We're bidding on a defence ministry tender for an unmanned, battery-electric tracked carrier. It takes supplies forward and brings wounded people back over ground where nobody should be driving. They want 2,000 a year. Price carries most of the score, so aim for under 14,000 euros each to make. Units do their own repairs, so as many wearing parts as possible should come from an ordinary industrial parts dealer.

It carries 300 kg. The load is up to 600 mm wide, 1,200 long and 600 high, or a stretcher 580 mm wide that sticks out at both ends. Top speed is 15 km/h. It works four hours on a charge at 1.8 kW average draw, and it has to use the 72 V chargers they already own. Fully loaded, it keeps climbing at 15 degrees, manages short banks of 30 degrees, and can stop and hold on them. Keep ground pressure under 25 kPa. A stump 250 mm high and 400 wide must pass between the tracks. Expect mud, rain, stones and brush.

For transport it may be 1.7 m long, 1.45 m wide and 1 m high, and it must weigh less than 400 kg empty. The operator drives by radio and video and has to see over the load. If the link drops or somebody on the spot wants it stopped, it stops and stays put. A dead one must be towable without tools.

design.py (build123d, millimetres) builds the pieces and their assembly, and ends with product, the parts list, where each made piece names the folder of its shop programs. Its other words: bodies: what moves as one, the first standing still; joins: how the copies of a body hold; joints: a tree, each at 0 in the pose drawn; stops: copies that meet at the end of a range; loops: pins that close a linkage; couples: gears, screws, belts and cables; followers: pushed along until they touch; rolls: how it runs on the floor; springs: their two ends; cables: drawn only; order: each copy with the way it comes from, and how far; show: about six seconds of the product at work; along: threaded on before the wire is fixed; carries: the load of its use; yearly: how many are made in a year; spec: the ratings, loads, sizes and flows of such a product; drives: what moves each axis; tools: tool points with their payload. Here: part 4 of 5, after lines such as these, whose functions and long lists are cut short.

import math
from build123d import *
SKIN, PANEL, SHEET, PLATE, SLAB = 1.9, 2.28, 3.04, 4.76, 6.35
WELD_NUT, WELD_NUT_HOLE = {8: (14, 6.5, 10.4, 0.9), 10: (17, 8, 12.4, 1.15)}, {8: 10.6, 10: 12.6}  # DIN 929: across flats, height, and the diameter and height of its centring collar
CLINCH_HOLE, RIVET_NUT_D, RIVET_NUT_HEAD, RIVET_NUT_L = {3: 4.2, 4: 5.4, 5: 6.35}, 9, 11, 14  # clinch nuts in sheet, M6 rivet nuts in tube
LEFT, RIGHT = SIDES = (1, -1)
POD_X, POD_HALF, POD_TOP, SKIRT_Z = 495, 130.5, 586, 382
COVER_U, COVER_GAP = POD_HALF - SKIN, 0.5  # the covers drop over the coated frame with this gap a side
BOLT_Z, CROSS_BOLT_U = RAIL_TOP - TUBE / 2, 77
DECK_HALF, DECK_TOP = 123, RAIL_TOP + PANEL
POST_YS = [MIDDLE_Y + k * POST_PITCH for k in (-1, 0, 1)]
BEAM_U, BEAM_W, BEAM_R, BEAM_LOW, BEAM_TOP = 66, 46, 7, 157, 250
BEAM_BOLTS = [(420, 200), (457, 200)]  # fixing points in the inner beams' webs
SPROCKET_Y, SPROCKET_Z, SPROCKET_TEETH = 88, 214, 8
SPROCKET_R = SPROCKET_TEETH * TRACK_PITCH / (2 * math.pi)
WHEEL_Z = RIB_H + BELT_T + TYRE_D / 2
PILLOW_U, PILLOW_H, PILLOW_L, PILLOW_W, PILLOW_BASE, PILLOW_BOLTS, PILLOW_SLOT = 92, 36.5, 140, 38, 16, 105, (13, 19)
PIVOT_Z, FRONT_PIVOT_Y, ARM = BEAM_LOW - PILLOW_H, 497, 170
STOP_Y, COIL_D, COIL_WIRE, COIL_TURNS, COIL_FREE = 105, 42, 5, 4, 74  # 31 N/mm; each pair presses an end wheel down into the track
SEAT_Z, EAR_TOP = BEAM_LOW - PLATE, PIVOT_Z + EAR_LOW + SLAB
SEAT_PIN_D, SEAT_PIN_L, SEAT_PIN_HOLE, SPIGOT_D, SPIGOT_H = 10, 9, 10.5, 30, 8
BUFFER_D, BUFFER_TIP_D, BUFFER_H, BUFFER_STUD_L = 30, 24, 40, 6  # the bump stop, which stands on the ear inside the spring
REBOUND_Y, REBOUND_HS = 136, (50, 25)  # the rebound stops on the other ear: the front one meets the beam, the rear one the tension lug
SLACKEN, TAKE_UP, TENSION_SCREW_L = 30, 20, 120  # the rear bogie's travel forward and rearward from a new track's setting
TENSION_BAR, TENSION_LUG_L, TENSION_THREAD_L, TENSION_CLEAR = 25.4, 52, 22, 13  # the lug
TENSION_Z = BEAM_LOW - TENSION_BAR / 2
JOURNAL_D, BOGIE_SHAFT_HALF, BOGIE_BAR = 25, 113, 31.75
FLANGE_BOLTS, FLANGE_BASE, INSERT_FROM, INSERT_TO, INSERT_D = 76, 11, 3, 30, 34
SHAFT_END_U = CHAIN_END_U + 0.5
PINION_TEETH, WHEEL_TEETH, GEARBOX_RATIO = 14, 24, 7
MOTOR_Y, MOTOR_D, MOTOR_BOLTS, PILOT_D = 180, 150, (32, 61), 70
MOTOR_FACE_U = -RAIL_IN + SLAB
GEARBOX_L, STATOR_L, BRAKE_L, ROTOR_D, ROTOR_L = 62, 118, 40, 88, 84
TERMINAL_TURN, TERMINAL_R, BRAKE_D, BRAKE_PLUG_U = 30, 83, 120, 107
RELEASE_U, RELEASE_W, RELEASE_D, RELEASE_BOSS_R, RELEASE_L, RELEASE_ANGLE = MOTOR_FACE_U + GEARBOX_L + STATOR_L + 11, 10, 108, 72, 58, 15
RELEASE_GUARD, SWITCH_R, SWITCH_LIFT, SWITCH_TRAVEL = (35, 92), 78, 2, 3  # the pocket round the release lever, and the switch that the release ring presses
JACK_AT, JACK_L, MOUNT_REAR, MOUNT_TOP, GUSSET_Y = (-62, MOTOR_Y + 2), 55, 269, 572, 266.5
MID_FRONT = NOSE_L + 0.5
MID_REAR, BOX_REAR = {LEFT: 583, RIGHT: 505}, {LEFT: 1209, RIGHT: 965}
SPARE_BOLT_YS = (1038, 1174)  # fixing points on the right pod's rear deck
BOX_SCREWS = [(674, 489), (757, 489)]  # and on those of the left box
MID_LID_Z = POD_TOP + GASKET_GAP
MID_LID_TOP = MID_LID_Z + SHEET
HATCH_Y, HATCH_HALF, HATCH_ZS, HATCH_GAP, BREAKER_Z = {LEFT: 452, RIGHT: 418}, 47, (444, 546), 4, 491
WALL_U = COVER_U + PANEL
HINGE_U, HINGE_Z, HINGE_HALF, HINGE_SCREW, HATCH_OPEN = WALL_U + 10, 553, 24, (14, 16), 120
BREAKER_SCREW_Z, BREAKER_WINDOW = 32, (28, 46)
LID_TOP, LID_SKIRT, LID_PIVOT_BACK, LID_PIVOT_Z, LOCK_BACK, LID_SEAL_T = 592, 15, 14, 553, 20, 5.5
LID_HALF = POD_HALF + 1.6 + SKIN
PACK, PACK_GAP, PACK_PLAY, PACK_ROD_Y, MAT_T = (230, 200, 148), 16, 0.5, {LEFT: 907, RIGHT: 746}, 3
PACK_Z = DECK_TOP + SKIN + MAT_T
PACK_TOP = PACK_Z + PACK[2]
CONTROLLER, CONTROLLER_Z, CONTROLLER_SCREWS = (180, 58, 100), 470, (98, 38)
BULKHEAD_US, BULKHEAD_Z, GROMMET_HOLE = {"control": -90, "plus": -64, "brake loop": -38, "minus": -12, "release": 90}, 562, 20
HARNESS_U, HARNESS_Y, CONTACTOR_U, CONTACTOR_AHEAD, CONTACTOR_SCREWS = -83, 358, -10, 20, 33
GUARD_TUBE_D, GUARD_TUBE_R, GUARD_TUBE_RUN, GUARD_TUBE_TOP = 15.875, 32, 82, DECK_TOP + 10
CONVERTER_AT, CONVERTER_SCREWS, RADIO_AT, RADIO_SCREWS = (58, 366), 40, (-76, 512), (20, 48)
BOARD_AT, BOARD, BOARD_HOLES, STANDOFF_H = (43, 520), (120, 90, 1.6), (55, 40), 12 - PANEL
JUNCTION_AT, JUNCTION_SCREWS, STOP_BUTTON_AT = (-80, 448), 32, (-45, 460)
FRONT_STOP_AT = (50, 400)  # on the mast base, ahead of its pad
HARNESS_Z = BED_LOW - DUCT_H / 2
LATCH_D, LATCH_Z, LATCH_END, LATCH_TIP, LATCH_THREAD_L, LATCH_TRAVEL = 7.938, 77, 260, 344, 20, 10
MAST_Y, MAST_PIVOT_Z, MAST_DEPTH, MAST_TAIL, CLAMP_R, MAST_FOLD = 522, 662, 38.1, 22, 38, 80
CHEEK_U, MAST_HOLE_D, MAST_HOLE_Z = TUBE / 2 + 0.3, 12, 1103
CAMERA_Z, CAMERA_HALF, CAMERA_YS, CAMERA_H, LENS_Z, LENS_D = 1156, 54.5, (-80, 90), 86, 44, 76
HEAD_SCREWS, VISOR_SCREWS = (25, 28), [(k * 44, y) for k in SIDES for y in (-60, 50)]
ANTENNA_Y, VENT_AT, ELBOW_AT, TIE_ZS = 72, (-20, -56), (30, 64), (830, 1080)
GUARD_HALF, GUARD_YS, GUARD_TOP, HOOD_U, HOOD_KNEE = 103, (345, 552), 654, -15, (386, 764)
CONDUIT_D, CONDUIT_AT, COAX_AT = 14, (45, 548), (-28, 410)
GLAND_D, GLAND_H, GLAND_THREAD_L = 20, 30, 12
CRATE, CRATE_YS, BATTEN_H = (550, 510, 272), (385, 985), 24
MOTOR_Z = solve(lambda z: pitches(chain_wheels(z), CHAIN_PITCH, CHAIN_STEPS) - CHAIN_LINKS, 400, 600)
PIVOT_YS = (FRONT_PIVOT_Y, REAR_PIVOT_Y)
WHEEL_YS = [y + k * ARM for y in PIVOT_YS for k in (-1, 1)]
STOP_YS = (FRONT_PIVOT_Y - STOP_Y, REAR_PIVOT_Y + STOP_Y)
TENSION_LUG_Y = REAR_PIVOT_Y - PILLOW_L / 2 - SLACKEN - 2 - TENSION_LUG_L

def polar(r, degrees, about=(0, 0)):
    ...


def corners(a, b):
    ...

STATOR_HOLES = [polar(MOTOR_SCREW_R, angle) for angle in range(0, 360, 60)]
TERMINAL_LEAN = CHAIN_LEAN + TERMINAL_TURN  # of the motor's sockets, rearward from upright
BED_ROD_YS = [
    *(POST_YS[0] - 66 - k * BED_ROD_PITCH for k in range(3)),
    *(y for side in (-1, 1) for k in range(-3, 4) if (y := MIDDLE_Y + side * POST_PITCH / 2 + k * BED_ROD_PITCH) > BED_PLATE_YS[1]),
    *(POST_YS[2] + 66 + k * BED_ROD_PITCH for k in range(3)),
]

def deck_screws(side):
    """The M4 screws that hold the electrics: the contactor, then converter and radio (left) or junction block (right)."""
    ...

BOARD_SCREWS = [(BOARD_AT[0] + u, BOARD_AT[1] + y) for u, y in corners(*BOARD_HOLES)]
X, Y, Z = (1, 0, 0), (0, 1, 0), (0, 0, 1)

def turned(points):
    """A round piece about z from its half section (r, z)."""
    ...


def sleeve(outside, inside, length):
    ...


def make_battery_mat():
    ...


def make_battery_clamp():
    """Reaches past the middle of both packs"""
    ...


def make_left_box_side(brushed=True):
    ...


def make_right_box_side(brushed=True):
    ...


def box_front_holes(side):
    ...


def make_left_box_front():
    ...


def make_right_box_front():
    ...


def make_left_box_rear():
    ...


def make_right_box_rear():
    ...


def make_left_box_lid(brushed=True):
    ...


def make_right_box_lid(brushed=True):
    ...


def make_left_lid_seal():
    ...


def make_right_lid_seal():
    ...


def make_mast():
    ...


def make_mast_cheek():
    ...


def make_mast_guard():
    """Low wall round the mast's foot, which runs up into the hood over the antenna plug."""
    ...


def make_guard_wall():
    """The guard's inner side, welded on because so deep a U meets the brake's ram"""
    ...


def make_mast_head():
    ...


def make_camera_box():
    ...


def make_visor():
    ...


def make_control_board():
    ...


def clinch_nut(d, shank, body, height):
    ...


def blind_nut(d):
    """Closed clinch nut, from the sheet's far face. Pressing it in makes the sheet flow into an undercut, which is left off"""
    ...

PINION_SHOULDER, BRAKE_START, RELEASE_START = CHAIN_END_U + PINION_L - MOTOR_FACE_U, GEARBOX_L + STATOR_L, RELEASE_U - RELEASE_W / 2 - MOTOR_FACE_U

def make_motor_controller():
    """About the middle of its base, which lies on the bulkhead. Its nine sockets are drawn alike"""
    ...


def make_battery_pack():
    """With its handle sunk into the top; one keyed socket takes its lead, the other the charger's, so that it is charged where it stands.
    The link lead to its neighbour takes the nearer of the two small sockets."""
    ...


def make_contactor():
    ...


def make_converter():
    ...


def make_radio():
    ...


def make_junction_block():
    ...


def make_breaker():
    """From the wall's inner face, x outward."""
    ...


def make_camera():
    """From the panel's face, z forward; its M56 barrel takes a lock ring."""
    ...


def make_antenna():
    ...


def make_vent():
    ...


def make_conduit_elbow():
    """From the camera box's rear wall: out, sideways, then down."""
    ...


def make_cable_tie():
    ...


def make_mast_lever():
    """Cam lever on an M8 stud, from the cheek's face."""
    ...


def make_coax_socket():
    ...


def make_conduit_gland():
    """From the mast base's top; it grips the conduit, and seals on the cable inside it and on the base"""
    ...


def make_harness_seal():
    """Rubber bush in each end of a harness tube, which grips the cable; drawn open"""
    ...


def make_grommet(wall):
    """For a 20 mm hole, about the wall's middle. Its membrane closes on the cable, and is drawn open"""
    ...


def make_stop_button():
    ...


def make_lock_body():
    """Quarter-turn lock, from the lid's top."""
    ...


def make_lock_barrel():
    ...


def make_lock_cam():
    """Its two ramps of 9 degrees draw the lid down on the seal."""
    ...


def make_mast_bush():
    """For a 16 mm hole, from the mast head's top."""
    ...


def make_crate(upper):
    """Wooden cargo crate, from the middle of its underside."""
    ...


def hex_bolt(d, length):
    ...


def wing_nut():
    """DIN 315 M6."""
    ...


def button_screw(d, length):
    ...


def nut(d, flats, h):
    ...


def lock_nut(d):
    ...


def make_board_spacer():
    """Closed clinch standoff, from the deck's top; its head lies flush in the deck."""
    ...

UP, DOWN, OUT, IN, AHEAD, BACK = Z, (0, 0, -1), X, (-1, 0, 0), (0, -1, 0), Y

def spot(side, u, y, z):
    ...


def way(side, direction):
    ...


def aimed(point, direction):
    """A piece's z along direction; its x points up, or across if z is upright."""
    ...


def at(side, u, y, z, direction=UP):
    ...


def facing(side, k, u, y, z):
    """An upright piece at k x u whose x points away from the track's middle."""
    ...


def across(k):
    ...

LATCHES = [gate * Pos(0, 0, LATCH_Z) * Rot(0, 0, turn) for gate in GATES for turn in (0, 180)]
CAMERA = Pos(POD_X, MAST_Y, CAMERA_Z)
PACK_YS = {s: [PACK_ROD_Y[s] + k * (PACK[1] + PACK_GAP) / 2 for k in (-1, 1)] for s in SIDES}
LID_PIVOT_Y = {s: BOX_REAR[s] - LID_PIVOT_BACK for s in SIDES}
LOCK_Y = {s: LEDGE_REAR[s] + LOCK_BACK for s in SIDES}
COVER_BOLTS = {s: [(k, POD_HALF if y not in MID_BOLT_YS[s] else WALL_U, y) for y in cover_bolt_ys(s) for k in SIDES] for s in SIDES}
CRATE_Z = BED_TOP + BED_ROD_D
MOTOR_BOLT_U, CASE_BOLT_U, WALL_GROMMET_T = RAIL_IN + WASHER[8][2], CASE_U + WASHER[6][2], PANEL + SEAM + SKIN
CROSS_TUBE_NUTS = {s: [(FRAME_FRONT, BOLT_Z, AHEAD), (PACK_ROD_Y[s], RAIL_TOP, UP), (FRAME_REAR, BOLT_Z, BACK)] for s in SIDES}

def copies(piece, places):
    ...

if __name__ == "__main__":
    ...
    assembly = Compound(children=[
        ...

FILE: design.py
        *copies(blind_nut(4), [at(s, COVER_U, HATCH_Y[s] + k * HINGE_SCREW[0], HINGE_Z + HINGE_SCREW[1], IN) for s in SIDES for k in SIDES]),  # Hinge nut
        *copies(button_screw(4, 8), [at(s, HINGE_U, HATCH_Y[s] + k * HINGE_SCREW[0], HINGE_Z - HINGE_SCREW[1], OUT) for s in SIDES for k in SIDES]),  # Hatch screw with nylon patch
        *copies(clinch_nut(4, 5.4, 7.9, 2), [at(s, WALL_U + HATCH_GAP, HATCH_Y[s] + k * HINGE_SCREW[0], HINGE_Z - HINGE_SCREW[1], IN) for s in SIDES for k in SIDES]),  # Hatch nut
        *copies(make_left_box_side(), [at(LEFT, k * (POD_HALF - SKIN / 2), 0, 0) for k in SIDES]),  # Left box side
        *copies(make_right_box_side(), [at(RIGHT, k * (POD_HALF - SKIN / 2), 0, 0) for k in SIDES]),  # Right box side
        *copies(clinch_nut(4, 5.4, 7.9, 2), [at(LEFT, k * COVER_U, y, z, across(-k)) for k in SIDES for y, z in BOX_SCREWS]),  # Box nut
        *copies(button_screw(4, 8), [at(LEFT, k * POD_HALF, y, z, across(k)) for k in SIDES for y, z in BOX_SCREWS]),  # Box screw with nylon patch
        at(LEFT, 0, 0, 0) * make_left_box_front(),  # Left box front-1
        at(RIGHT, 0, 0, 0) * make_right_box_front(),  # Right box front-1
        at(LEFT, 0, BOX_REAR[LEFT], 0) * make_left_box_rear(),  # Left box rear-1
        at(RIGHT, 0, BOX_REAR[RIGHT], 0) * make_right_box_rear(),  # Right box rear-1
        at(LEFT, 0, LID_PIVOT_Y[LEFT], LID_PIVOT_Z) * make_left_box_lid(),  # Left box lid-1
        at(RIGHT, 0, LID_PIVOT_Y[RIGHT], LID_PIVOT_Z) * make_right_box_lid(),  # Right box lid-1
        at(LEFT, 0, 0, LID_TOP - SKIN) * make_left_lid_seal(),  # Left lid seal-1
        at(RIGHT, 0, 0, LID_TOP - SKIN) * make_right_lid_seal(),  # Right lid seal-1
        *copies(clinch_nut(6, 8.7, 11, 4), [at(s, k * COVER_U, LID_PIVOT_Y[s], LID_PIVOT_Z, across(-k)) for s in SIDES for k in SIDES]),  # Pivot nut
        *copies(sleeve(12, 6.4, 1.6), [at(s, k * POD_HALF, LID_PIVOT_Y[s], LID_PIVOT_Z, across(k)) for s in SIDES for k in SIDES]),  # Friction washer
        *copies(hex_bolt(6, 12), [at(s, k * LID_HALF, LID_PIVOT_Y[s], LID_PIVOT_Z, across(k)) for s in SIDES for k in SIDES]),  # Pivot bolt with thread lock
        *copies(make_lock_body(), [at(s, 0, LOCK_Y[s], LID_TOP) for s in SIDES]),  # Lock body
        *copies(make_lock_barrel(), [at(s, 0, LOCK_Y[s], LID_TOP) for s in SIDES]),  # Lock barrel
        *copies(nut(19, 22, 4), [at(s, 0, LOCK_Y[s], LID_TOP - SKIN, DOWN) for s in SIDES]),  # Lock nut
        *copies(make_lock_cam(), [at(s, 0, LOCK_Y[s], POD_TOP - SKIN - SHEET) for s in SIDES]),  # Lock cam
        *copies(button_screw(5, 10), [at(s, 0, LOCK_Y[s], POD_TOP - SKIN - SHEET, DOWN) for s in SIDES]),  # Cam screw with nylon patch
        # Batteries and electrics
        *copies(make_battery_mat(), [at(s, 0, y, PACK_Z - MAT_T) for s in SIDES for y in PACK_YS[s]]),  # Battery mat
        *copies(make_battery_pack(), [at(s, 0, y, PACK_Z) for s in SIDES for y in PACK_YS[s]]),  # Battery pack
        *copies(make_battery_clamp(), [at(s, 0, PACK_ROD_Y[s], PACK_TOP) for s in SIDES]),  # Battery clamp
        *copies(turned([(0, -180), (3, -180), (3, 0), (0, 0)]), [at(s, k * CROSS_BOLT_U, PACK_ROD_Y[s], PACK_TOP + SHEET + 9) for s in SIDES for k in SIDES]),  # Battery rod with nylon patch
        *copies(wing_nut(), [at(s, k * CROSS_BOLT_U, PACK_ROD_Y[s], PACK_TOP + SHEET) * Rot(0, 0, 90) for s in SIDES for k in SIDES]),  # Battery nut
        *copies(make_motor_controller(), [at(s, 0, MID_FRONT, CONTROLLER_Z) for s in SIDES]),  # Motor controller
        *copies(button_screw(5, 12), [at(s, u, MID_FRONT - 5, CONTROLLER_Z + z, AHEAD) for s in SIDES for u, z in corners(*CONTROLLER_SCREWS)]),  # Controller screw with nylon patch
        *copies(blind_nut(5), [at(s, u, MID_FRONT + PANEL, CONTROLLER_Z + z, BACK) for s in SIDES for u, z in corners(*CONTROLLER_SCREWS)]),  # Controller nut
        *copies(make_breaker(), [facing(s, 1, COVER_U, HATCH_Y[s], BREAKER_Z) for s in SIDES]),  # Main breaker
        *copies(button_screw(4, 8), [at(s, WALL_U, HATCH_Y[s], BREAKER_Z + k * BREAKER_SCREW_Z, OUT) for s in SIDES for k in SIDES]),  # Breaker screw with nylon patch
        *copies(make_contactor(), [at(s, CONTACTOR_U, HATCH_Y[s] - CONTACTOR_AHEAD, DECK_TOP) for s in SIDES]),  # Contactor
        at(LEFT, *CONVERTER_AT, DECK_TOP) * make_converter(),  # Converter-1
        at(LEFT, *RADIO_AT, DECK_TOP) * make_radio(),  # Radio-1
        at(RIGHT, *JUNCTION_AT, DECK_TOP) * make_junction_block(),  # Junction block-1
        *copies(button_screw(4, 10), [at(s, u, y, DECK_TOP + 3) for s in SIDES for u, y in deck_screws(s)]),  # Deck screw with nylon patch
        *copies(make_board_spacer(), [at(LEFT, u, y, DECK_TOP) for u, y in BOARD_SCREWS]),  # Board spacer
        at(LEFT, *BOARD_AT, DECK_TOP + STANDOFF_H) * make_control_board(),  # Control board-1
        *copies(button_screw(3, 6), [at(LEFT, u, y, DECK_TOP + STANDOFF_H + BOARD[2]) for u, y in BOARD_SCREWS]),  # Board screw with nylon patch
        *copies(make_stop_button(), [at(LEFT, STOP_BUTTON_AT[0], BOX_REAR[LEFT], STOP_BUTTON_AT[1], BACK), at(LEFT, *FRONT_STOP_AT, MID_LID_TOP)]),  # Emergency stop button
        *copies(nut(22, 27, 6), [at(LEFT, STOP_BUTTON_AT[0], BOX_REAR[LEFT] - SKIN, STOP_BUTTON_AT[1], AHEAD), at(LEFT, *FRONT_STOP_AT, MID_LID_Z, DOWN)]),  # Stop button nut
        *copies(make_harness_seal(), [end for s in SIDES for end in (at(s, HARNESS_U, HARNESS_Y, GUARD_TUBE_TOP), at(s, HARNESS_U - GUARD_TUBE_RUN, HARNESS_Y, HARNESS_Z, IN))]),  # Harness seal
        *copies(make_grommet(PANEL), [at(s, u, MID_FRONT + PANEL / 2, BULKHEAD_Z, BACK) for s in SIDES for u in BULKHEAD_US.values()]),  # Grommet
        *copies(make_grommet(WALL_GROMMET_T), [at(s, s * x, MID_REAR[s] - PANEL + WALL_GROMMET_T / 2, z, BACK) for s in SIDES for x, z in box_front_holes(s)]),  # Wall grommet
        # Mast
        *copies(make_mast_cheek(), [at(LEFT, k * (CHEEK_U + PLATE / 2), MAST_Y, MAST_PIVOT_Z) for k in SIDES]),  # Mast cheek
        at(LEFT, 0, 0, 0) * make_mast_guard(),  # Mast guard-1
        at(LEFT, -GUARD_HALF, 0, 0) * make_guard_wall(),  # Guard wall-1
        at(LEFT, *COAX_AT, MID_LID_TOP) * make_coax_socket(),  # Antenna socket-1
        at(LEFT, *COAX_AT, MID_LID_Z, DOWN) * nut(12, 18, 6),  # Socket nut-1
        at(LEFT, *CONDUIT_AT, MID_LID_TOP) * make_conduit_gland(),  # Conduit gland-1
        at(LEFT, *CONDUIT_AT, MID_LID_Z, DOWN) * nut(GLAND_D, 26, 6),  # Gland nut-1
        at(LEFT, 0, MAST_Y, MAST_PIVOT_Z) * make_mast(),  # Mast-1
        at(LEFT, CHEEK_U + PLATE, MAST_Y, MAST_PIVOT_Z, OUT) * hex_bolt(8, 50),  # Mast bolt-1
        at(LEFT, CHEEK_U + PLATE, MAST_Y, MAST_PIVOT_Z + CLAMP_R, OUT) * make_mast_lever(),  # Mast lever-1
        *copies(lock_nut(8), [at(LEFT, -CHEEK_U - PLATE, MAST_Y, MAST_PIVOT_Z + z, IN) for z in (0, CLAMP_R)]),  # Mast nut
        *copies(make_cable_tie(), [at(LEFT, 0, MAST_Y, z) for z in TIE_ZS]),  # Cable tie
        CAMERA * Pos(0, 0, -SHEET) * make_mast_head(),  # Mast head-1
        CAMERA * make_mast_bush(),  # Mast bush-1
        *copies(button_screw(4, 10), [CAMERA * aimed((x, y, -SHEET), DOWN) for x, y in corners(*HEAD_SCREWS)]),  # Head screw with nylon patch
        CAMERA * make_camera_box(),  # Camera box-1
        *copies(blind_nut(4), [CAMERA * Pos(x, y, SKIN) for x, y in corners(*HEAD_SCREWS)]),  # Head nut
        *copies(blind_nut(4), [CAMERA * aimed((x, y, CAMERA_H - SKIN), DOWN) for x, y in VISOR_SCREWS]),  # Visor nut
        CAMERA * aimed((0, CAMERA_YS[0], LENS_Z), AHEAD) * make_camera(),  # Camera-1
        CAMERA * aimed((0, CAMERA_YS[0] + SKIN, LENS_Z), BACK) * sleeve(66, 56, 6),  # Camera ring-1
        CAMERA * Pos(ELBOW_AT[0], CAMERA_YS[1], ELBOW_AT[1]) * make_conduit_elbow(),  # Conduit elbow-1
        CAMERA * aimed((ELBOW_AT[0], CAMERA_YS[1] - SKIN, ELBOW_AT[1]), AHEAD) * nut(16, 20, 5),  # Elbow nut-1
        CAMERA * Pos(0, 0, CAMERA_H) * make_visor(),  # Visor-1
        *copies(button_screw(4, 8), [CAMERA * Pos(x, y, CAMERA_H + SKIN) for x, y in VISOR_SCREWS]),  # Visor screw with nylon patch
        CAMERA * Pos(0, ANTENNA_Y, CAMERA_H + SKIN) * make_antenna(),  # Antenna-1
        CAMERA * aimed((0, ANTENNA_Y, CAMERA_H), DOWN) * lock_nut(8),  # Antenna nut-1
        CAMERA * Pos(*VENT_AT, CAMERA_H + SKIN) * make_vent(),  # Vent-1
        CAMERA * aimed((*VENT_AT, CAMERA_H), DOWN) * nut(12, 15, 4),  # Vent nut-1
        # Cargo
        *copies(make_crate(False), [Pos(0, y, CRATE_Z) for y in CRATE_YS]),  # Crate
        Pos(0, CRATE_YS[0] + 25, CRATE_Z + CRATE[2] + BATTEN_H) * make_crate(True),  # Top crate-1
    ])

# ---------------------------------------------------------------- product

TAN, STEEL, FRAME_STEEL, FORMING_STEEL = "#a98a66 paint", "mild steel S235", "structural steel S355", "steel DC01"
NAME = {LEFT: "Left", RIGHT: "Right"}
MOTOR_BOLT, MOTOR_SCREW, FLANGE_BOLT, END_SCREW, AXLE_BOLT, PIVOT_BOLT, RELEASE_LEVER = (
    f"{name} with thread lock" for name in ("Motor bolt", "Motor screw", "Flange bolt", "End screw", "Axle bolt", "Pivot bolt", "Brake release lever"))
BUFFER, *REBOUND_BUFFERS = (f"{name} with thread lock" for name in ("Buffer", "Front rebound buffer", "Rear rebound buffer"))
NOSE_BOLT, COVER_BOLT, SPARE_BOLT, FLAP_BOLT, CASE_BOLT, WALL_BOLT, PILLOW_BOLT, BEAM_BOLT, BATTERY_ROD = (
    f"{name} with nylon patch" for name in ("Nose bolt", "Cover bolt", "Spare bolt", "Flap bolt", "Chain case bolt", "Wall bolt", "Pillow bolt", "Beam bolt", "Battery rod"))
BED_COVER_SCREW, LID_SCREW, CAM_SCREW, BREAKER_SCREW, DECK_SCREW, BOARD_SCREW, HEAD_SCREW, VISOR_SCREW, LEAF_SCREW, HATCH_SCREW, CONTROLLER_SCREW, BOX_SCREW = (
    f"{name} screw with nylon patch" for name in ("Bed cover", "Lid", "Cam", "Breaker", "Deck", "Board", "Head", "Visor", "Hinge", "Hatch", "Controller", "Box"))


def made(material, finish, *names, **more):
    return {name: {"folder": name.lower().replace(" ", "_"), "material": material, "finish": finish, **more} for name in names}


def standard(size, *names):
    return {name: {"bought": size} for name in names}


def unit(bought, finish, material, grams, *threads, **more):
    return {"bought": bought, "finish": finish, "material": material, "grams": grams, **({"threads": list(threads)} if threads else {}), **more}


def thread(male, d, pitch, start, end):
    return {"male": male, "d": d, "pitch": pitch, "from": start, "to": end}


def both(*names):
    return [f"{side} {name}" for side in NAME.values() for name in names]


def every(name, count):
    return [f"{name}-{k + 1}" for k in range(count)]


def share(index, name, count):
    """The index-th run of count copies."""
    return every(name, count * (index + 1))[count * index:]


def pod(side, name, count=1):
    """The copies in one pod: the left pod's come first."""
    return share(SIDES.index(side), name, count)


def one(side, name):
    return pod(side, name)[0]


def own(side, name):
    return f"{NAME[side]} {name}-1"


def axis(side, name):
    return f"{NAME[side].lower()} {name}"


MOTOR = "brushless motor 72 V 3 kW, 8.7 N m to 3300 rpm and 6000 rpm with a weakened field, with Hall encoder, winding sensor and spring-applied brake 16 N m with hand release and sealed release switch"
GEARBOX = "planetary gearbox 7:1, 160 N m peak, sealed, with splined shaft ISO 14 6 x 21 x 25"
WHEEL = "heavy-duty wheel 266 x 80, solid elastic rubber on an aluminium centre for two 6204 bearings, 500 kg at 16 km/h"
WHEEL_BALL_BEARING = "deep groove ball bearing 6204-2RS, 20 x 47 x 14, with two contact seals, greased for life"
FLANGE_UNIT, PILLOW_UNIT = "flange bearing unit SBLF205, 25 mm bore", "pillow block bearing unit UCP205, 25 mm bore"
NARROW_FLANGE_UNIT = "flange bearing unit LF205 with the narrow sealed insert CS205-2RS, 25 mm bore"
LAMP, HINGE, LOCK = "LED lamp 12 V 10 W IP67", "torque hinge 48 x 48, 0.8 N m", "quarter-turn cam lock M19 with detent"
CAMERA_UNIT, ELBOW, STOP_BUTTON = "panel camera 12 V 4 W IP67 with lock ring", "keyed 8-pole angle plug for conduit, on its M16 panel socket, IP67", "emergency stop button 22 mm, twist release, 2 NC 6 A, IP67"

PIECES = {
    **made(FRAME_STEEL, TAN, *both("outer rail", "inner rail", "rail stub", "outer beam", "inner beam"), "Cross tube", "Post", "Horn plate", "Motor plate", "Nut plate",
           "Bed beam", "Bed rod", "Bed tongue", "Gate upright", "Gate stop", "Mast base", "Mast pad", "Mast cheek"),
    **made(STEEL, TAN, *both("deck"), "Rail cap", "Tension lug", "Case strip", "Release guard", "Motor gusset", "Lamp wall", "Lamp shelf", "Harness tube", "Battery tray", "Bed rail", "Bed side rail", "Bed end rail",
           "Bed lug", "Tow lug", "Bed plate", "Bed cover", "Cable duct", "Gate cheek", "Gate top tube", "Gate low tube", "Gate rod", "Gate handle", "Chain case cover", "Case spacer", "Flap strip", "Housing lid", "Mast", "Mast head"),
    **made(FORMING_STEEL, TAN, *both("nose", "housing", "housing wall", "sill", "box side", "box front", "box rear", "box lid"), "Bulkhead", "Hatch", "Chain case rim", "Mast guard", "Guard wall", "Camera box", "Visor"),
    **made(FRAME_STEEL, "black paint", "Rocker", "Bogie shaft", "Battery clamp"),
    **made(FORMING_STEEL, "black paint", "Chain guard"),
    **made(FRAME_STEEL, "zinc steel", "Sprocket hub", "Sprocket star", "Sprocket ring"),
    **made("cold-heading steel C10C", "zinc steel", "Spring seat"),
    **made(STEEL, "zinc steel", "Bolt sleeve"),
    **made(STEEL, "zinc steel", "Gate bolt", threads=[thread(True, 8, 1.25, [LATCH_END, 0, 0], [LATCH_END + LATCH_THREAD_L, 0, 0])]),
    **made("alloy steel 42CrMo4", "zinc steel", "Drive shaft"),
    **made("steel C45", "zinc steel", "Wheel axle", "End cap"),
    **made("stainless steel 304", "stainless steel", "Bolt spring"),
    **made("spring steel", "black paint", "Bogie spring"),
    **made("felt", "grey felt", "Case seal"),
    **made("rubber EPDM", "black rubber", "Mud flap", "Battery mat"),
    **made("foam", "black foam", "Hatch cushion", *both("gasket", "lid seal", "wall seal")),
    **made("FR4", "green", "Control board"),
    "Track": unit("rubber track 180 x 64 x 50 on two fabric plies EP 250/2 (45 kN, stretching 1 % at 3 kN), with moulded-in steel drive bars and guide horns, and a bolted splice", "black rubber", "rubber NR", 12000),
    "Tyre": unit(WHEEL, "black rubber", "rubber NR", 2500),
    "Wheel rim": unit(WHEEL, "black paint", "aluminium", 1550),
    "Flange bearing": unit(FLANGE_UNIT, "#23262a paint", "cast iron", 390),
    "Flange bearing insert": unit(FLANGE_UNIT, "blackened steel", "steel", 88, thread(False, 6, 1, [-INSERT_D / 2, 0, INSERT_TO - 5], [-JOURNAL_D / 2, 0, INSERT_TO - 5])),
    "Inner flange bearing": unit(NARROW_FLANGE_UNIT, "#23262a paint", "cast iron", 390),
    "Inner flange bearing insert": unit(NARROW_FLANGE_UNIT, "blackened steel", "steel", 50),
    "Pillow block": unit(PILLOW_UNIT, "#23262a paint", "cast iron", 680),
    "Pillow block insert": unit(PILLOW_UNIT, "steel", "steel", 110, thread(False, 6, 1, [-INSERT_D / 2, 0, 16], [-JOURNAL_D / 2, 0, 16])),
    "Wheel bearing inner": unit(WHEEL_BALL_BEARING, "steel", "steel", 34),
    "Wheel bearing outer": unit(WHEEL_BALL_BEARING, "steel", "steel", 72),
    **{name: unit(f"{shape} polyurethane buffer {BUFFER_D} x {height} with stud M8 x {BUFFER_STUD_L}, 90 Shore A", "black plastic", "polyurethane", grams, thread(True, 8, 1.25, [0, 0, 0], [0, 0, -BUFFER_STUD_L]))
       for name, shape, height, grams in zip((BUFFER, *REBOUND_BUFFERS), ("conical", "round", "round"), (BUFFER_H, *REBOUND_HS), (38, 52, 31))},
    "Pillow washer": unit("heavy washer DIN 7349 10.5 x 25 x 4", "zinc steel", "steel", 13),
    **dict.fromkeys(("Pillow nut", "Jack nut"), unit("weld nut DIN 929 M10", TAN, "steel", 10, thread(False, 10, 1.5, [0, 0, -WELD_NUT[10][3]], [0, 0, WELD_NUT[10][1] - WELD_NUT[10][3]]))),
    "Flange nut": unit("weld nut DIN 929 M8", TAN, "steel", 6, thread(False, 8, 1.25, [0, 0, -WELD_NUT[8][3]], [0, 0, WELD_NUT[8][1] - WELD_NUT[8][3]])),
    **dict.fromkeys((NOSE_BOLT, COVER_BOLT, SPARE_BOLT, BEAM_BOLT), unit("hexagon flange bolt DIN 6921 M6 x 16", "zinc steel", "steel", 8, thread(True, 6, 1, [0, 0, 0], [0, 0, -16]))),
    "Wheel circlip": unit("circlip DIN 471 20 x 1.2", "blackened steel", "spring steel", 1.3, flexible=True),
    "Hub key": unit("parallel key DIN 6885 A 8 x 7 x 63", "steel", "steel", 27),
    "Chain": unit("roller chain ISO 606 10B-1, 56 links with connecting link", "blackened steel", "steel", 840),
    "Chain pinion": unit("splined drive sprocket 10B-1, 14 teeth, 17 through its bore ISO 14 6 x 21 x 25, hardened", "steel", "steel", 320),

    "Chainwheel": unit("chain sprocket 10B-1, 24 teeth, hub 80 x 30 with its end relieved, hexagon bore 22, hardened", "steel", "steel", 1450),
    "Gearbox": unit(GEARBOX, "aluminium", "aluminium", 2900, *(thread(False, 8, 1.25, [a, b, 0], [a, b, 14]) for a, b in corners(*MOTOR_BOLTS))),
    "Gearbox output": unit(GEARBOX, "steel", "steel", 1000, thread(False, 8, 1.25, [0, 0, SHAFT_END_U - MOTOR_FACE_U], [0, 0, SHAFT_END_U - MOTOR_FACE_U + 20])),
    "Gearbox sun": unit(GEARBOX, "steel", "steel", 46),
    "Motor stator": unit(MOTOR, "black paint", "aluminium", 6500, *(thread(False, 6, 1, [a, b, GEARBOX_L], [a, b, GEARBOX_L + 12]) for a, b in STATOR_HOLES)),
    "Motor rotor": unit(MOTOR, "steel", "steel", 3400),
    "Motor brake": unit(MOTOR, "zinc steel", "steel", 1700),
    "Brake release ring": unit(MOTOR, "zinc steel", "steel", 170, thread(False, 6, 1, [RELEASE_BOSS_R, 0, RELEASE_START + RELEASE_W / 2], [RELEASE_BOSS_R - 13, 0, RELEASE_START + RELEASE_W / 2])),
    "Release switch": unit(MOTOR, "black plastic", "PA6-GF30", 10),
    "Release switch plunger": unit(MOTOR, "stainless steel", "stainless steel", 2),
    RELEASE_LEVER: unit(f"screw-in hand lever with knob, M6 x {RELEASE_L}", "black paint", "steel", 36, thread(True, 6, 1, [0, 0, 0], [0, 0, -10])),
    "Motor controller": unit("brushless motor controller 72 V 220 A peak, 120 V link, with field weakening, CAN, hardware enable, brake and lamp outputs, IP67", "aluminium", "aluminium", 1600),
    "Battery pack": unit("lithium battery pack 72 V 36.5 Ah, 20 cells in series, IP67, with protection board, output switch, link for running in parallel, thermistor, fuse 63 A, keyed plug and charging socket", "#2b3038 plastic", "ABS", 14500),
    "Main breaker": unit("main switch, DC circuit breaker 2 x 63 A 125 V with negative link, sealed front", "black plastic", "PA6-GF30", 380,  # the thin panel gasket that comes with it is not drawn
                         *(thread(False, 4, 0.7, [0, 0, k * BREAKER_SCREW_Z], [-9, 0, k * BREAKER_SCREW_Z]) for k in SIDES)),
    "Contactor": unit("main contactor 200 A 120 V with precharge and auxiliary contact 3 A, coil 12 V 4 W, sealed", "black plastic", "PA6-GF30", 430),
    "Converter": unit("DC-DC converter 72 V to 12 V 10 A with fuse, potted", "aluminium", "aluminium", 300),
    "Radio": unit("radio modem with video computer and network switch, 12 V 20 W, outside antenna", "#4a4f55 paint", "aluminium", 450),
    "Junction block": unit("sealed junction block, 8 poles 10 A", "grey plastic", "PA6", 80),
    "Emergency stop button": unit(STOP_BUTTON, "red plastic", "PA6", 55, thread(True, 22, 1, [0, 0, 0], [0, 0, -12])),
    "Stop button nut": unit("lock nut M22 x 1", "black plastic", "PA6", 4, thread(False, 22, 1, [0, 0, 0], [0, 0, 6])),
    "Lamp": unit(LAMP, "aluminium", "aluminium", 190, thread(True, 8, 1.25, [0, 0, 0], [0, 0, -12])),
    "Lamp lens": unit(LAMP, "clear", "PC", 10),
    "Camera": unit(CAMERA_UNIT, "black plastic", "aluminium", 220, thread(True, 56, 1.5, [0, 0, 0], [0, 0, -12])),
    "Camera ring": unit("lock ring M56 x 1.5", "black plastic", "aluminium", 15, thread(False, 56, 1.5, [0, 0, 0], [0, 0, 6])),
    "Antenna": unit("dipole antenna 900 MHz on M8 stud", "black plastic", "ASA", 30, thread(True, 8, 1.25, [0, 0, 0], [0, 0, -13])),
    "Antenna socket": unit("coaxial bulkhead socket M12 with its plug", "nickel", "brass", 110, thread(True, 12, 1, [0, 0, 0], [0, 0, -14])),
    "Conduit elbow": unit(ELBOW, "black plastic", "PA6", 40, thread(True, 16, 1.5, [0, 0, 0], [0, -10, 0])),
    "Elbow nut": unit("gland lock nut M16 x 1.5", "black plastic", "PA6", 2, thread(False, 16, 1.5, [0, 0, 0], [0, 0, 5])),
    "Conduit gland": unit("conduit gland M20 x 1.5 for 14 mm corrugated conduit, with cable seal and face seal, IP68", "black plastic", "PA6", 18, thread(True, GLAND_D, 1.5, [0, 0, 0], [0, 0, -GLAND_THREAD_L])),
    "Gland nut": unit("gland lock nut M20 x 1.5", "black plastic", "PA6", 2, thread(False, GLAND_D, 1.5, [0, 0, 0], [0, 0, 6])),
    "Harness seal": unit("sealing bush for a 12.7 mm bore and an 8 mm cable", "black rubber", "rubber EPDM", 1),
    **dict.fromkeys(("Vent", "Bay vent"), unit("pressure vent M12 x 1.5 with membrane, IP67", "black plastic", "PA6", 3, thread(True, 12, 1.5, [0, 0, 0], [0, 0, -8]))),
    **dict.fromkeys(("Vent nut", "Bay vent nut"), unit("gland lock nut M12 x 1.5", "black plastic", "PA6", 1, thread(False, 12, 1.5, [0, 0, 0], [0, 0, 4]))),
    "Cable tie": unit("cable tie 4 x 200, UV black", "black plastic", "PA6", 1, flexible=True),
    "Grommet": unit("membrane grommet for a 20 mm hole, walls of 2 to 3 mm, IP67", "black rubber", "rubber EPDM", 2),
    "Wall grommet": unit("membrane grommet for a 20 mm hole, walls of 4 to 5 mm, IP67", "black rubber", "rubber EPDM", 2),
    "Mast lever": unit("cam clamp lever with M8 stud", "stainless steel", "stainless steel", 120, thread(True, 8, 1.25, [0, 0, -25], [0, 0, -48])),
    "Hinge fixed leaf": unit(HINGE, "black plastic", "PA6-GF30", 16),
    "Hinge moving leaf": unit(HINGE, "black plastic", "PA6-GF30", 8),
    "Lock body": unit(LOCK, TAN, "zinc", 20, thread(True, 19, 1, [0, 0, 0], [0, 0, -7.5])),
    "Lock barrel": unit(LOCK, TAN, "zinc", 22, thread(False, 5, 0.8, [0, 0, POD_TOP - SKIN - LID_TOP - SHEET], [0, 0, POD_TOP - SKIN - LID_TOP - SHEET + 12])),
    "Lock cam": unit("cam lock tongue 30 mm with long ramps, 8 mm square", "zinc steel", "steel", 21),
    "Mast bush": unit("snap bushing for a 16 mm hole, panels to 3.2 mm", "black plastic", "PA6", 1),
    "Lock nut": unit("lock nut M19 x 1", "zinc steel", "steel", 4, thread(False, 19, 1, [0, 0, 0], [0, 0, 4])),
    "Gate pin": unit("grooved clevis pin 10 x 12.5", "zinc steel", "steel", 12),
    "Spring pin": unit("spring pin ISO 8752 3 x 16", "stainless steel", "stainless steel", 1),
    "Board spacer": unit("closed self-clinching standoff M3 x 12", "zinc steel", "steel", 1, thread(False, 3, 0.5, [0, 0, STANDOFF_H], [0, 0, STANDOFF_H - 7])),
    "Lid spacer": unit("spacer washer 5.3 x 10 x 2", "stainless steel", "stainless steel", 1),
    **dict.fromkeys(("Rail nut", "Cross tube nut", "Bed rail nut"), unit("countersunk rivet nut M6, knurled, for walls of 1.5 to 3.5 mm", "zinc steel", "steel", 4, thread(False, 6, 1, [0, 0, -5], [0, 0, -RIVET_NUT_L]))),
    **dict.fromkeys(("Deck nut", "Bed plate nut", "Hinge nut", "Head nut", "Visor nut"), unit("closed self-clinching nut M4", "zinc steel", "steel", 1.5, thread(False, 4, 0.7, [0, 0, -0.9], [0, 0, 9]))),
    **dict.fromkeys(("Lid nut", "Controller nut", "Wall nut"), unit("closed self-clinching nut M5", "zinc steel", "steel", 2, thread(False, 5, 0.8, [0, 0, -0.9], [0, 0, 9]))),
    "Crate": unit("wooden cargo crate", "#48532a paint", "pine", 9000, prop=True),
    "Top crate": unit("wooden cargo crate on skids", "#4b4630 paint", "pine", 9000, prop=True),
    **standard("ISO4017 M5x10", WALL_BOLT),
    **standard("ISO4017 M5x12", LID_SCREW),
    **standard("ISO4017 M6x12", PIVOT_BOLT),
    **standard("ISO4017 M6x20", FLAP_BOLT),
    **standard("ISO4017 M6x35", CASE_BOLT),
    **standard("ROD M6x180", BATTERY_ROD),
    **standard("DIN315 M6", "Battery nut"),
    **standard("ISO4017 M8x20", MOTOR_BOLT),  # class 10.9, on a face that is masked from the powder coat
    **standard("ISO4017 M8x30", FLANGE_BOLT),
    **standard("ISO4017 M8x50", "Mast bolt"),
    **standard("ISO4017 M10x25", AXLE_BOLT),
    **standard("ISO4017 M10x40", PILLOW_BOLT),
    **standard(f"ISO4017 M10x{JACK_L}", "Jack screw"),
    **standard(f"ISO4017 M12x{TENSION_SCREW_L}", "Tension screw"),
    **standard("ISO4762 M6x20", MOTOR_SCREW),
    **standard("ISO10642 M8x20", END_SCREW),
    **standard("ISO7380 M3x6", BOARD_SCREW),
    **standard("ISO7380 M4x8", BED_COVER_SCREW, VISOR_SCREW, BREAKER_SCREW, HATCH_SCREW, BOX_SCREW),
    **standard("ISO7380 M4x10", DECK_SCREW, HEAD_SCREW),
    **standard("ISO7380 M4x16", LEAF_SCREW),
    **standard("ISO7380 M5x10", CAM_SCREW),
    **standard("ISO7380 M5x12", CONTROLLER_SCREW),
    **standard("ISO4026 M6x6", "Shaft set screw", "Bogie set screw"),
    **standard("ISO10511 M4", "Guard nut"),
    **standard("ISO7040 M8", "Lamp nut", "Mast nut", "Antenna nut", "Handle lock nut"),
    **standard("ISO4035 M8", "Handle nut"),
    **standard("ISO4032 M10", "Jack lock nut"),
    **standard("ISO4032 M12", "Tension lock nut"),
    **standard("ISO4035 M12x1", "Socket nut"),
    **standard("ISO7089 M6", "Chain case washer"),
    **standard("ISO7089 M8", "Motor washer"),
    **standard("ISO7089 M10", "Axle washer"),
    **standard("STUD M4x10", "Guard stud"),
    **standard("CLINCH M4", "Hatch nut", "Box nut"),
    **standard("CLINCH M6", "Pivot nut"),
    **standard("NYLON M6", "Friction washer"),
    **standard("DIN6799 8", "Gate clip"),
}

BODIES, JOINS, JOINTS, STOPS, LOOPS, COUPLES, FOLLOWERS, SPRINGS, DRIVES, ORDER = {"hull": []}, [], [], [], [], [], [], [], [], []


def join(how, piece, *others):
    JOINS.extend([piece, other, how] for other in others)


def joint(name, kind, on, moving, point, direction, **more):
    BODIES[name] = moving
    JOINTS.append({"name": name, "type": kind, "on": on, "moves": name, "at": list(point), "axis": list(direction), **more})


def stop(name, value, *between):
    STOPS.append({"joint": name, "at": value, "between": list(between)})


def put(names, direction=None, travel=100, **more):
    names = [names] if isinstance(names, str) else list(names)
    return {"put": names, **({"from": list(direction), "travel": travel} if direction else {}), **more}


def group(name, *steps):
    return {"group": name, "steps": list(steps)}


def swing(y, height, level):
    """Degrees that a rocker turns until the rim of a buffer of that height, y from the pivot, rises to the level."""
    z = EAR_TOP + height - PIVOT_Z
    return round(math.degrees(math.asin((level - PIVOT_Z) / math.hypot(y, z)) - math.atan2(z, y)), 1)


BUMP = swing(STOP_Y + BUFFER_TIP_D / 2, BUFFER_H, SEAT_Z - SPIGOT_H)
REBOUNDS = [swing(REBOUND_Y + BUFFER_D / 2, height, level) for height, level in zip(REBOUND_HS, (BEAM_LOW, BEAM_LOW - TENSION_BAR))]
LID_UNDER = (LID_PIVOT_BACK + 2, LID_TOP - SKIN - LID_PIVOT_Z)
LID_OPEN = math.floor(180 - math.degrees(math.asin(LID_PIVOT_BACK / math.hypot(*LID_UNDER)) + math.atan2(*LID_UNDER)))
TENSION_PITCH = 1.75
TENSION_TURNS = [round(travel / TENSION_PITCH * 360) for travel in (-SLACKEN, TAKE_UP)]
RATIO, EFFICIENCY, MOTOR_RATED, MOTOR_PEAK = GEARBOX_RATIO * WHEEL_TEETH / PINION_TEETH, 0.93, 8.7, 20  # torques in N m; the controller's current limit sets the peak, which the gearbox bears
TOP_SPEED = round(math.degrees(15e6 / 3600 / SPROCKET_R))  # 15 km/h


def uneven(s, name, counts):
    """The copies in one pod, where the two pods have different counts."""
    return every(name, sum(counts))[counts[0]:] if s == RIGHT else every(name, counts[0])


COVER_BOLT_COUNTS, DECK_SCREW_COUNTS = [len(COVER_BOLTS[s]) for s in SIDES], [len(deck_screws(s)) for s in SIDES]


def track_frame(s):
    """One side's weldment: MIG fillets in a jig, the deck stitched on. Its rivet, clinch and weld nuts are plugged for the powder coat."""
    out, inward = way(s, OUT), way(s, IN)
    posts, crosses, caps, lugs = pod(s, "Post", 6), pod(s, "Cross tube", 5), pod(s, "Rail cap", 4), pod(s, "Tension lug", 2)
    outer, inner, stub, deck, plate = own(s, "outer rail"), own(s, "inner rail"), own(s, "rail stub"), own(s, "deck"), one(s, "Motor plate")
    horns, horn_nuts, cross_nuts = pod(s, "Horn plate", 2), pod(s, "Flange nut", 4), pod(s, "Cross tube nut", 6)
    wall, shelf, gusset, tube, jack_nut, strip, guard = (one(s, n) for n in ("Lamp wall", "Lamp shelf", "Motor gusset", "Harness tube", "Jack nut", "Case strip", "Release guard"))
    rail_nuts = uneven(s, "Rail nut", [COVER_BOLT_COUNTS[0], COVER_BOLT_COUNTS[1] + len(SPARE_BOLT_YS)])
    covered = len(COVER_BOLTS[s])
    outer_nuts, stub_nut, inner_nuts = rail_nuts[:covered:2], rail_nuts[1], rail_nuts[3:covered:2] + rail_nuts[covered:]
    in_deck = uneven(s, "Deck nut", DECK_SCREW_COUNTS) + every("Board spacer", 4) * (s == LEFT)
    join("crimp", outer, *outer_nuts)  # rivet nuts are upset behind the wall
    join("crimp", inner, *inner_nuts)
    join("crimp", stub, stub_nut)
    for k, cross in enumerate(crosses[::2]):
        join("crimp", cross, *cross_nuts[2 * k:2 * k + 2])
    join("press", deck, *in_deck)
    join("weld", outer, *posts[:3], *crosses, caps[0], caps[2], deck, guard)
    join("weld", inner, *posts[3:], *crosses[1:], caps[3], deck, plate)
    join("weld", stub, crosses[0], caps[1], plate)
    join("weld", own(s, "outer beam"), *posts[:3], lugs[0], horns[0])
    join("weld", own(s, "inner beam"), *posts[3:], lugs[1], horns[1])
    join("weld", deck, wall, gusset, tube, jack_nut, guard, *pod(s, "Battery tray", 2))
    join("weld", plate, posts[3], wall, gusset, strip)
    join("weld", wall, shelf)
    for k, horn in enumerate(horns):
        join("weld", horn, *horn_nuts[2 * k:2 * k + 2])
    return group(
        axis(s, "frame"),
        put(own(s, "inner beam")), put(horns[1], out), put(horn_nuts[2:], out), put(lugs[1], DOWN), put(posts[3:], inward), put(inner, UP), put(caps[3], BACK), put(crosses[1:], UP), put(plate, UP, 500),
        put(strip, AHEAD), put(stub, inward), put(caps[1], AHEAD), put(crosses[0], UP, 250),
        group(axis(s, "outer side"), put(own(s, "outer beam")), put(horns[0], inward), put(horn_nuts[:2], inward), put(lugs[0], DOWN), put(posts[:3], out), put(outer, UP), put(caps[0], AHEAD), put(caps[2], BACK)),
        put("@" + axis(s, "outer side"), out), put(outer_nuts, out, 30), put([stub_nut, *inner_nuts], inward, 30),
        *(put(cross_nuts[2 * k:2 * k + 2], direction, 30) for k, (_, _, direction) in enumerate(CROSS_TUBE_NUTS[s])),
        group(axis(s, "deck"), put(deck), put(in_deck, DOWN, 30), put(guard, DOWN), put(jack_nut, UP)), put("@" + axis(s, "deck"), UP, 200),
        put([wall, gusset, *pod(s, "Battery tray", 2)], UP, 200), put(shelf, AHEAD), put(tube, path=[(0, 0, -66), way(s, (-200, 0, 0))]))


def bed():
    rails, rail_nuts = [rail for pair in zip(every("Bed rail", 4), every("Bed side rail", 4)) for rail in pair], every("Bed rail nut", 4)
    beams, ends, tongues, lugs = every("Bed beam", 3), every("Bed end rail", 4), every("Bed tongue", 4), every("Bed lug", 12)
    rods, tows, cheeks, stops = every("Bed rod", 3 * len(BED_ROD_YS)), every("Tow lug", 4), every("Gate cheek", 4), every("Gate stop", 4)
    join("weld", beams[0], *rails[:4], *ends[:2], *tongues[:2])
    join("weld", beams[1], *rails)
    join("weld", beams[2], *rails[4:], *ends[2:], *tongues[2:])
    bays = [[ends[0], tongues[0], tongues[1], ends[1]], [rails[k] for k in (1, 0, 2, 3)], [rails[k] for k in (7, 6, 4, 5)], [ends[3], tongues[3], tongues[2], ends[2]]]  # rails from left to right
    for row, y in enumerate(BED_ROD_YS):
        for k in range(3):
            join("weld", rods[3 * row + k], *bays[sum(y > beam_y for beam_y in POST_YS)][k:k + 2])
    for k, lug in enumerate(lugs):
        side = SIDES[k // 6]
        join("weld", lug, beams[k // 2 % 3], own(side, "inner rail"), pod(side, "Post", 6)[3 + k // 2 % 3])
    for k in range(4):
        join("weld", tows[k], tongues[k // 2])
        join("weld", cheeks[k], ends[k], stops[k])
        join("weld", stops[k], ends[k])
        join("crimp", rails[2 * k + 1], rail_nuts[k])
    join("weld", "Bed plate-1", *rails[:4])
    join("weld", "Cable duct-1", *rails[:4])
    join("press", "Bed plate-1", *every("Bed plate nut", 4))
    return group(
        "bed",
        put(beams), put(rails, UP), put(rail_nuts, UP, 30), put(ends + tongues, UP), put(lugs[:6], OUT), put(lugs[6:], IN), put(rods, UP), put(tows + ["Cable duct-1"], DOWN),
        group("bed plate", put("Bed plate-1"), put(every("Bed plate nut", 4), DOWN, 30)), put("@bed plate", UP),
        put([cheeks[0], cheeks[3]], OUT), put([cheeks[1], cheeks[2]], IN), put(stops, UP, 150))


def drive(s):
    """Motor, gearbox, chain, shaft and sprocket."""
    out, inward, name, release = way(s, OUT), way(s, IN), axis(s, "drive"), axis(s, "brake release")
    outer, inner = ([one(s, n), one(s, f"{n} insert")] for n in ("Flange bearing", "Inner flange bearing"))
    rings, caps, screws, bolts = pod(s, "Sprocket ring", 2), pod(s, "End cap", 2), pod(s, END_SCREW, 2), pod(s, FLANGE_BOLT, 4)
    shaft, hub, star, wheel, pinion, chain = (one(s, n) for n in ("Drive shaft", "Sprocket hub", "Sprocket star", "Chainwheel", "Chain pinion", "Chain"))
    gearbox, output, sun, stator, rotor, brake = (one(s, n) for n in ("Gearbox", "Gearbox output", "Gearbox sun", "Motor stator", "Motor rotor", "Motor brake"))
    key, grub, seal, ring, lever = (one(s, n) for n in ("Hub key", "Shaft set screw", "Case seal", "Brake release ring", RELEASE_LEVER))
    switch, plunger, press, radial = one(s, "Release switch"), one(s, "Release switch plunger"), axis(s, "release switch"), polar(1, 90 - TERMINAL_LEAN)
    joint(name, "hinge", "hull", [shaft, hub, star, *rings, outer[1], inner[1], key, grub, wheel, caps[0], screws[0]], spot(s, 0, SPROCKET_Y, SPROCKET_Z), X)
    joint(axis(s, "pinion"), "hinge", "hull", [output, pinion, caps[1], screws[1]], spot(s, 0, MOTOR_Y, MOTOR_Z), X)
    joint(axis(s, "rotor"), "hinge", "hull", [rotor, sun], spot(s, 0, MOTOR_Y, MOTOR_Z), X)
    joint(release, "hinge", "hull", [ring, lever], spot(s, RELEASE_U, MOTOR_Y, MOTOR_Z), X, range=[0, RELEASE_ANGLE], holds_by=[brake, ring])
    stop(release, 0, ring, brake)
    stop(release, RELEASE_ANGLE, ring, brake)
    joint(press, "slide", "hull", [plunger], spot(s, RELEASE_U, *polar(BRAKE_D / 2, 90 - TERMINAL_LEAN, (MOTOR_Y, MOTOR_Z))), (0, *radial), range=[0, SWITCH_TRAVEL])
    stop(press, 0, plunger, switch)
    stop(press, SWITCH_TRAVEL, plunger, switch)
    FOLLOWERS.append({"joint": press, "between": [plunger, ring], "toward": -1})
    COUPLES.append({"follows": axis(s, "pinion"), "drive": name, "between": [pinion, wheel], "belt": chain})
    COUPLES.append({"follows": axis(s, "rotor"), "drive": axis(s, "pinion"), "ratio": GEARBOX_RATIO, "between": [sun, output], "unit": True})
    DRIVES.append({"joint": name, "by": [stator, rotor], "rated": round(MOTOR_RATED * RATIO * EFFICIENCY), "peak": round(MOTOR_PEAK * RATIO * EFFICIENCY), "speed": TOP_SPEED, "brake": True})  # the brakes hold 1.4 times the laden pull of a 30 degree slope
    join("weld", star, hub, *rings)
    join("press", rotor, sun)  # the gearbox's clamp hub grips the shaft on its flat
    join("glue", one(s, "Motor plate"), seal)
    join("weld", one(s, "Chain case cover"), one(s, "Chain case rim"), *pod(s, "Case spacer", 3))
    return [
        put(inner, inward, 60), put(bolts[2:], inward, 60), put(seal, inward, 60),
        group(axis(s, "sprocket"), put(hub), put(star, out), put(rings[0], out), put(rings[1], inward)), put("@" + axis(s, "sprocket"), path=[way(s, (14, 0, 0)), (0, -250, 0)]),
        group(axis(s, "shaft"), put(shaft), put(key, UP)), put("@" + axis(s, "shaft"), out, 280), put(outer, out), put(bolts[:2], out),
        put([one(s, "Lamp"), one(s, "Lamp lens")], AHEAD, 120), put(one(s, "Lamp nut"), BACK, 30),
        group(axis(s, "gearmotor"), put([gearbox, output, sun]), put([stator, rotor, brake, ring, switch, plunger], out), put(pod(s, MOTOR_SCREW, 4), inward)),
        put("@" + axis(s, "gearmotor"), out, 280), put(pod(s, "Motor washer", 4), inward, 60), put(pod(s, MOTOR_BOLT, 4), inward, 60),
        group(axis(s, "jack"), put(one(s, "Jack screw")), put(one(s, "Jack lock nut"), UP)), put("@" + axis(s, "jack"), path=[(0, 0, -56), (0, -250, 0)]),
        put(lever, path=[(0, 0, -75), way(s, (100, 0, 0))]),
        *(put(piece, path=[way(s, (-32, 0, 0)), (0, 0, rise)]) for pair in ((wheel, pinion), caps, screws) for piece, rise in zip(pair, (-300, 300))), put(grub, DOWN, 60), put(chain, in_place="threaded"),
        group(axis(s, "chain case"), put(one(s, "Chain case cover")), put([one(s, "Chain case rim"), *pod(s, "Case spacer", 3)], out)), put("@" + axis(s, "chain case"), path=[way(s, (-4, 0, 0)), (0, 0, -40), way(s, (-60, 0, 0))]),
        put(pod(s, "Chain case washer", 3), inward, 60), put(pod(s, CASE_BOLT, 3), inward, 60)]


def running_gear(s):
    """Two sprung bogies; the rear one slides with its bolts, its springs and their seats, to tension the track."""
    out, inward, track, steps = way(s, OUT), way(s, IN), one(s, "Track"), []
    screws, locks = pod(s, "Tension screw", 2), pod(s, "Tension lock nut", 2)
    adjusters, tensioners = ([axis(s, f"{place} {name}") for place in ("outer", "inner")] for name in ("tension screw", "tensioner"))
    for k, name, screw in zip(SIDES, adjusters, screws):
        joint(name, "screw", "hull", [screw], spot(s, k * PILLOW_U, TENSION_LUG_Y, TENSION_Z), Y, pitch=TENSION_PITCH, range=TENSION_TURNS, after=dict.fromkeys(tensioners, TAKE_UP))
    for b, (place, y) in enumerate(zip(("front", "rear"), PIVOT_YS)):
        n, name = 2 * SIDES.index(s) + b, axis(s, f"{place} bogie")
        shaft, rockers, blocks, inserts, grubs = share(n, "Bogie shaft", 1)[0], *(share(n, x, 2) for x in ("Rocker", "Pillow block", "Pillow block insert", "Bogie set screw"))
        axles, inners, clips, axle_washers, axle_bolts = share(n, "Wheel axle", 2), *(share(n, x, 4) for x in ("Wheel bearing inner", "Wheel circlip", "Axle washer", AXLE_BOLT))
        springs, seats, buffers, rebounds = *(share(n, x, 2) for x in ("Bogie spring", "Spring seat", BUFFER)), pod(s, REBOUND_BUFFERS[b], 2)
        plates, hanging = [], []
        for k, beam in enumerate((own(s, "outer beam"), own(s, "inner beam"))):
            bolts, washers, nuts = (share(2 * n + k, x, 2) for x in (PILLOW_BOLT, "Pillow washer", "Pillow nut"))
            plate, u, aside, label = share(n, "Nut plate", 2)[k], SIDES[k] * PILLOW_U, way(s, across(SIDES[k])), f"{name} {k + 1}"
            if b:  # its two bolts are slackened to slide it, and then clamp it again
                joint(tensioners[k], "slide", "hull", [blocks[k], *bolts, *washers, *nuts, plate, seats[k], springs[k]], spot(s, u, y, PIVOT_Z), Y,
                      range=[-SLACKEN, TAKE_UP], after=dict.fromkeys(adjusters, TENSION_TURNS[0]), holds_by=[blocks[k], beam])
                stop(tensioners[k], -SLACKEN, bolts[1], beam)
                stop(tensioners[k], TAKE_UP, bolts[1], beam)
            SPRINGS.append({"copy": springs[k], "from": [tensioners[k] if b else "hull", list(spot(s, u, STOP_YS[b], SEAT_Z))], "to": [name, list(spot(s, u, STOP_YS[b], EAR_TOP))]})
            join("weld", plate, *nuts)
            plates += [group(f"{label} nut plate", put(plate), put(nuts, UP)), put(f"@{label} nut plate", BACK if b else aside, 250)]
            hanging += [put(washers, DOWN, 120), put(bolts, DOWN, 120)]
        if b:
            LOOPS.append({"between": [name, tensioners[1]], "at": spot(s, -PILLOW_U, y, PIVOT_Z), "axis": X})
        bump, rebound = (BUMP, -REBOUNDS[b]) if b else (-BUMP, REBOUNDS[b])
        joint(name, "hinge", tensioners[0] if b else "hull", [shaft, *rockers, *buffers, *rebounds, *inserts, *grubs, *axles, *inners, *clips, *axle_washers, *axle_bolts], spot(s, 0, y, PIVOT_Z), X,
              range=sorted((bump, rebound)), holds_by="load")
        stop(name, bump, buffers[0], seats[0])
        stop(name, rebound, rebounds[0], pod(s, "Tension lug", 2)[0] if b else own(s, "outer beam"))
        join("weld", shaft, *rockers)
        bogie = [put(shaft), put(rockers[0], out), put(rockers[1], inward)]
        for w in range(2):
            wheel, rim, tyre, outers = axis(s, f"wheel {2 * b + w + 1}"), share(2 * n + w, "Wheel rim", 1)[0], share(2 * n + w, "Tyre", 1)[0], share(2 * n + w, "Wheel bearing outer", 2)
            joint(wheel, "hinge", name, [rim, tyre, *outers], spot(s, 0, WHEEL_YS[2 * b + w], WHEEL_Z), X)
            COUPLES.append({"follows": wheel, "drive": axis(s, "drive"), "between": [tyre, one(s, "Sprocket star")], "belt": track})
            join("press", rim, *outers)
            join("snap", axles[w], *clips[2 * w:2 * w + 2])
            bogie += [group(wheel, put([rim, tyre]), put(axles[w], out), put([inners[2 * w], outers[0]], out), put([inners[2 * w + 1], outers[1]], inward), put(clips[2 * w], out), put(clips[2 * w + 1], inward)),
                      put("@" + wheel, DOWN, 200), *(put(row[2 * w + j], direction) for row in (axle_washers, axle_bolts) for j, direction in enumerate((out, inward)))]
        bogie += [put([blocks[0], inserts[0]], out), put([blocks[1], inserts[1]], inward), put(grubs, DOWN), put(buffers + rebounds, UP), put(springs, UP), put(seats, UP)]
        steps += [*plates, group(name, *bogie), put("@" + name, DOWN, 300), *hanging]
    return steps + [group(axis(s, "tension screws"), put(screws), put(locks, BACK)), put("@" + axis(s, "tension screws"), path=[(0, -90, 0), (0, 0, -150)]), put(track, in_place="threaded"),
                    put(pod(s, BEAM_BOLT, len(BEAM_BOLTS)), inward), put(one(s, "Mud flap"), BACK), put(one(s, "Flap strip"), BACK), put(pod(s, FLAP_BOLT, 2), BACK)]
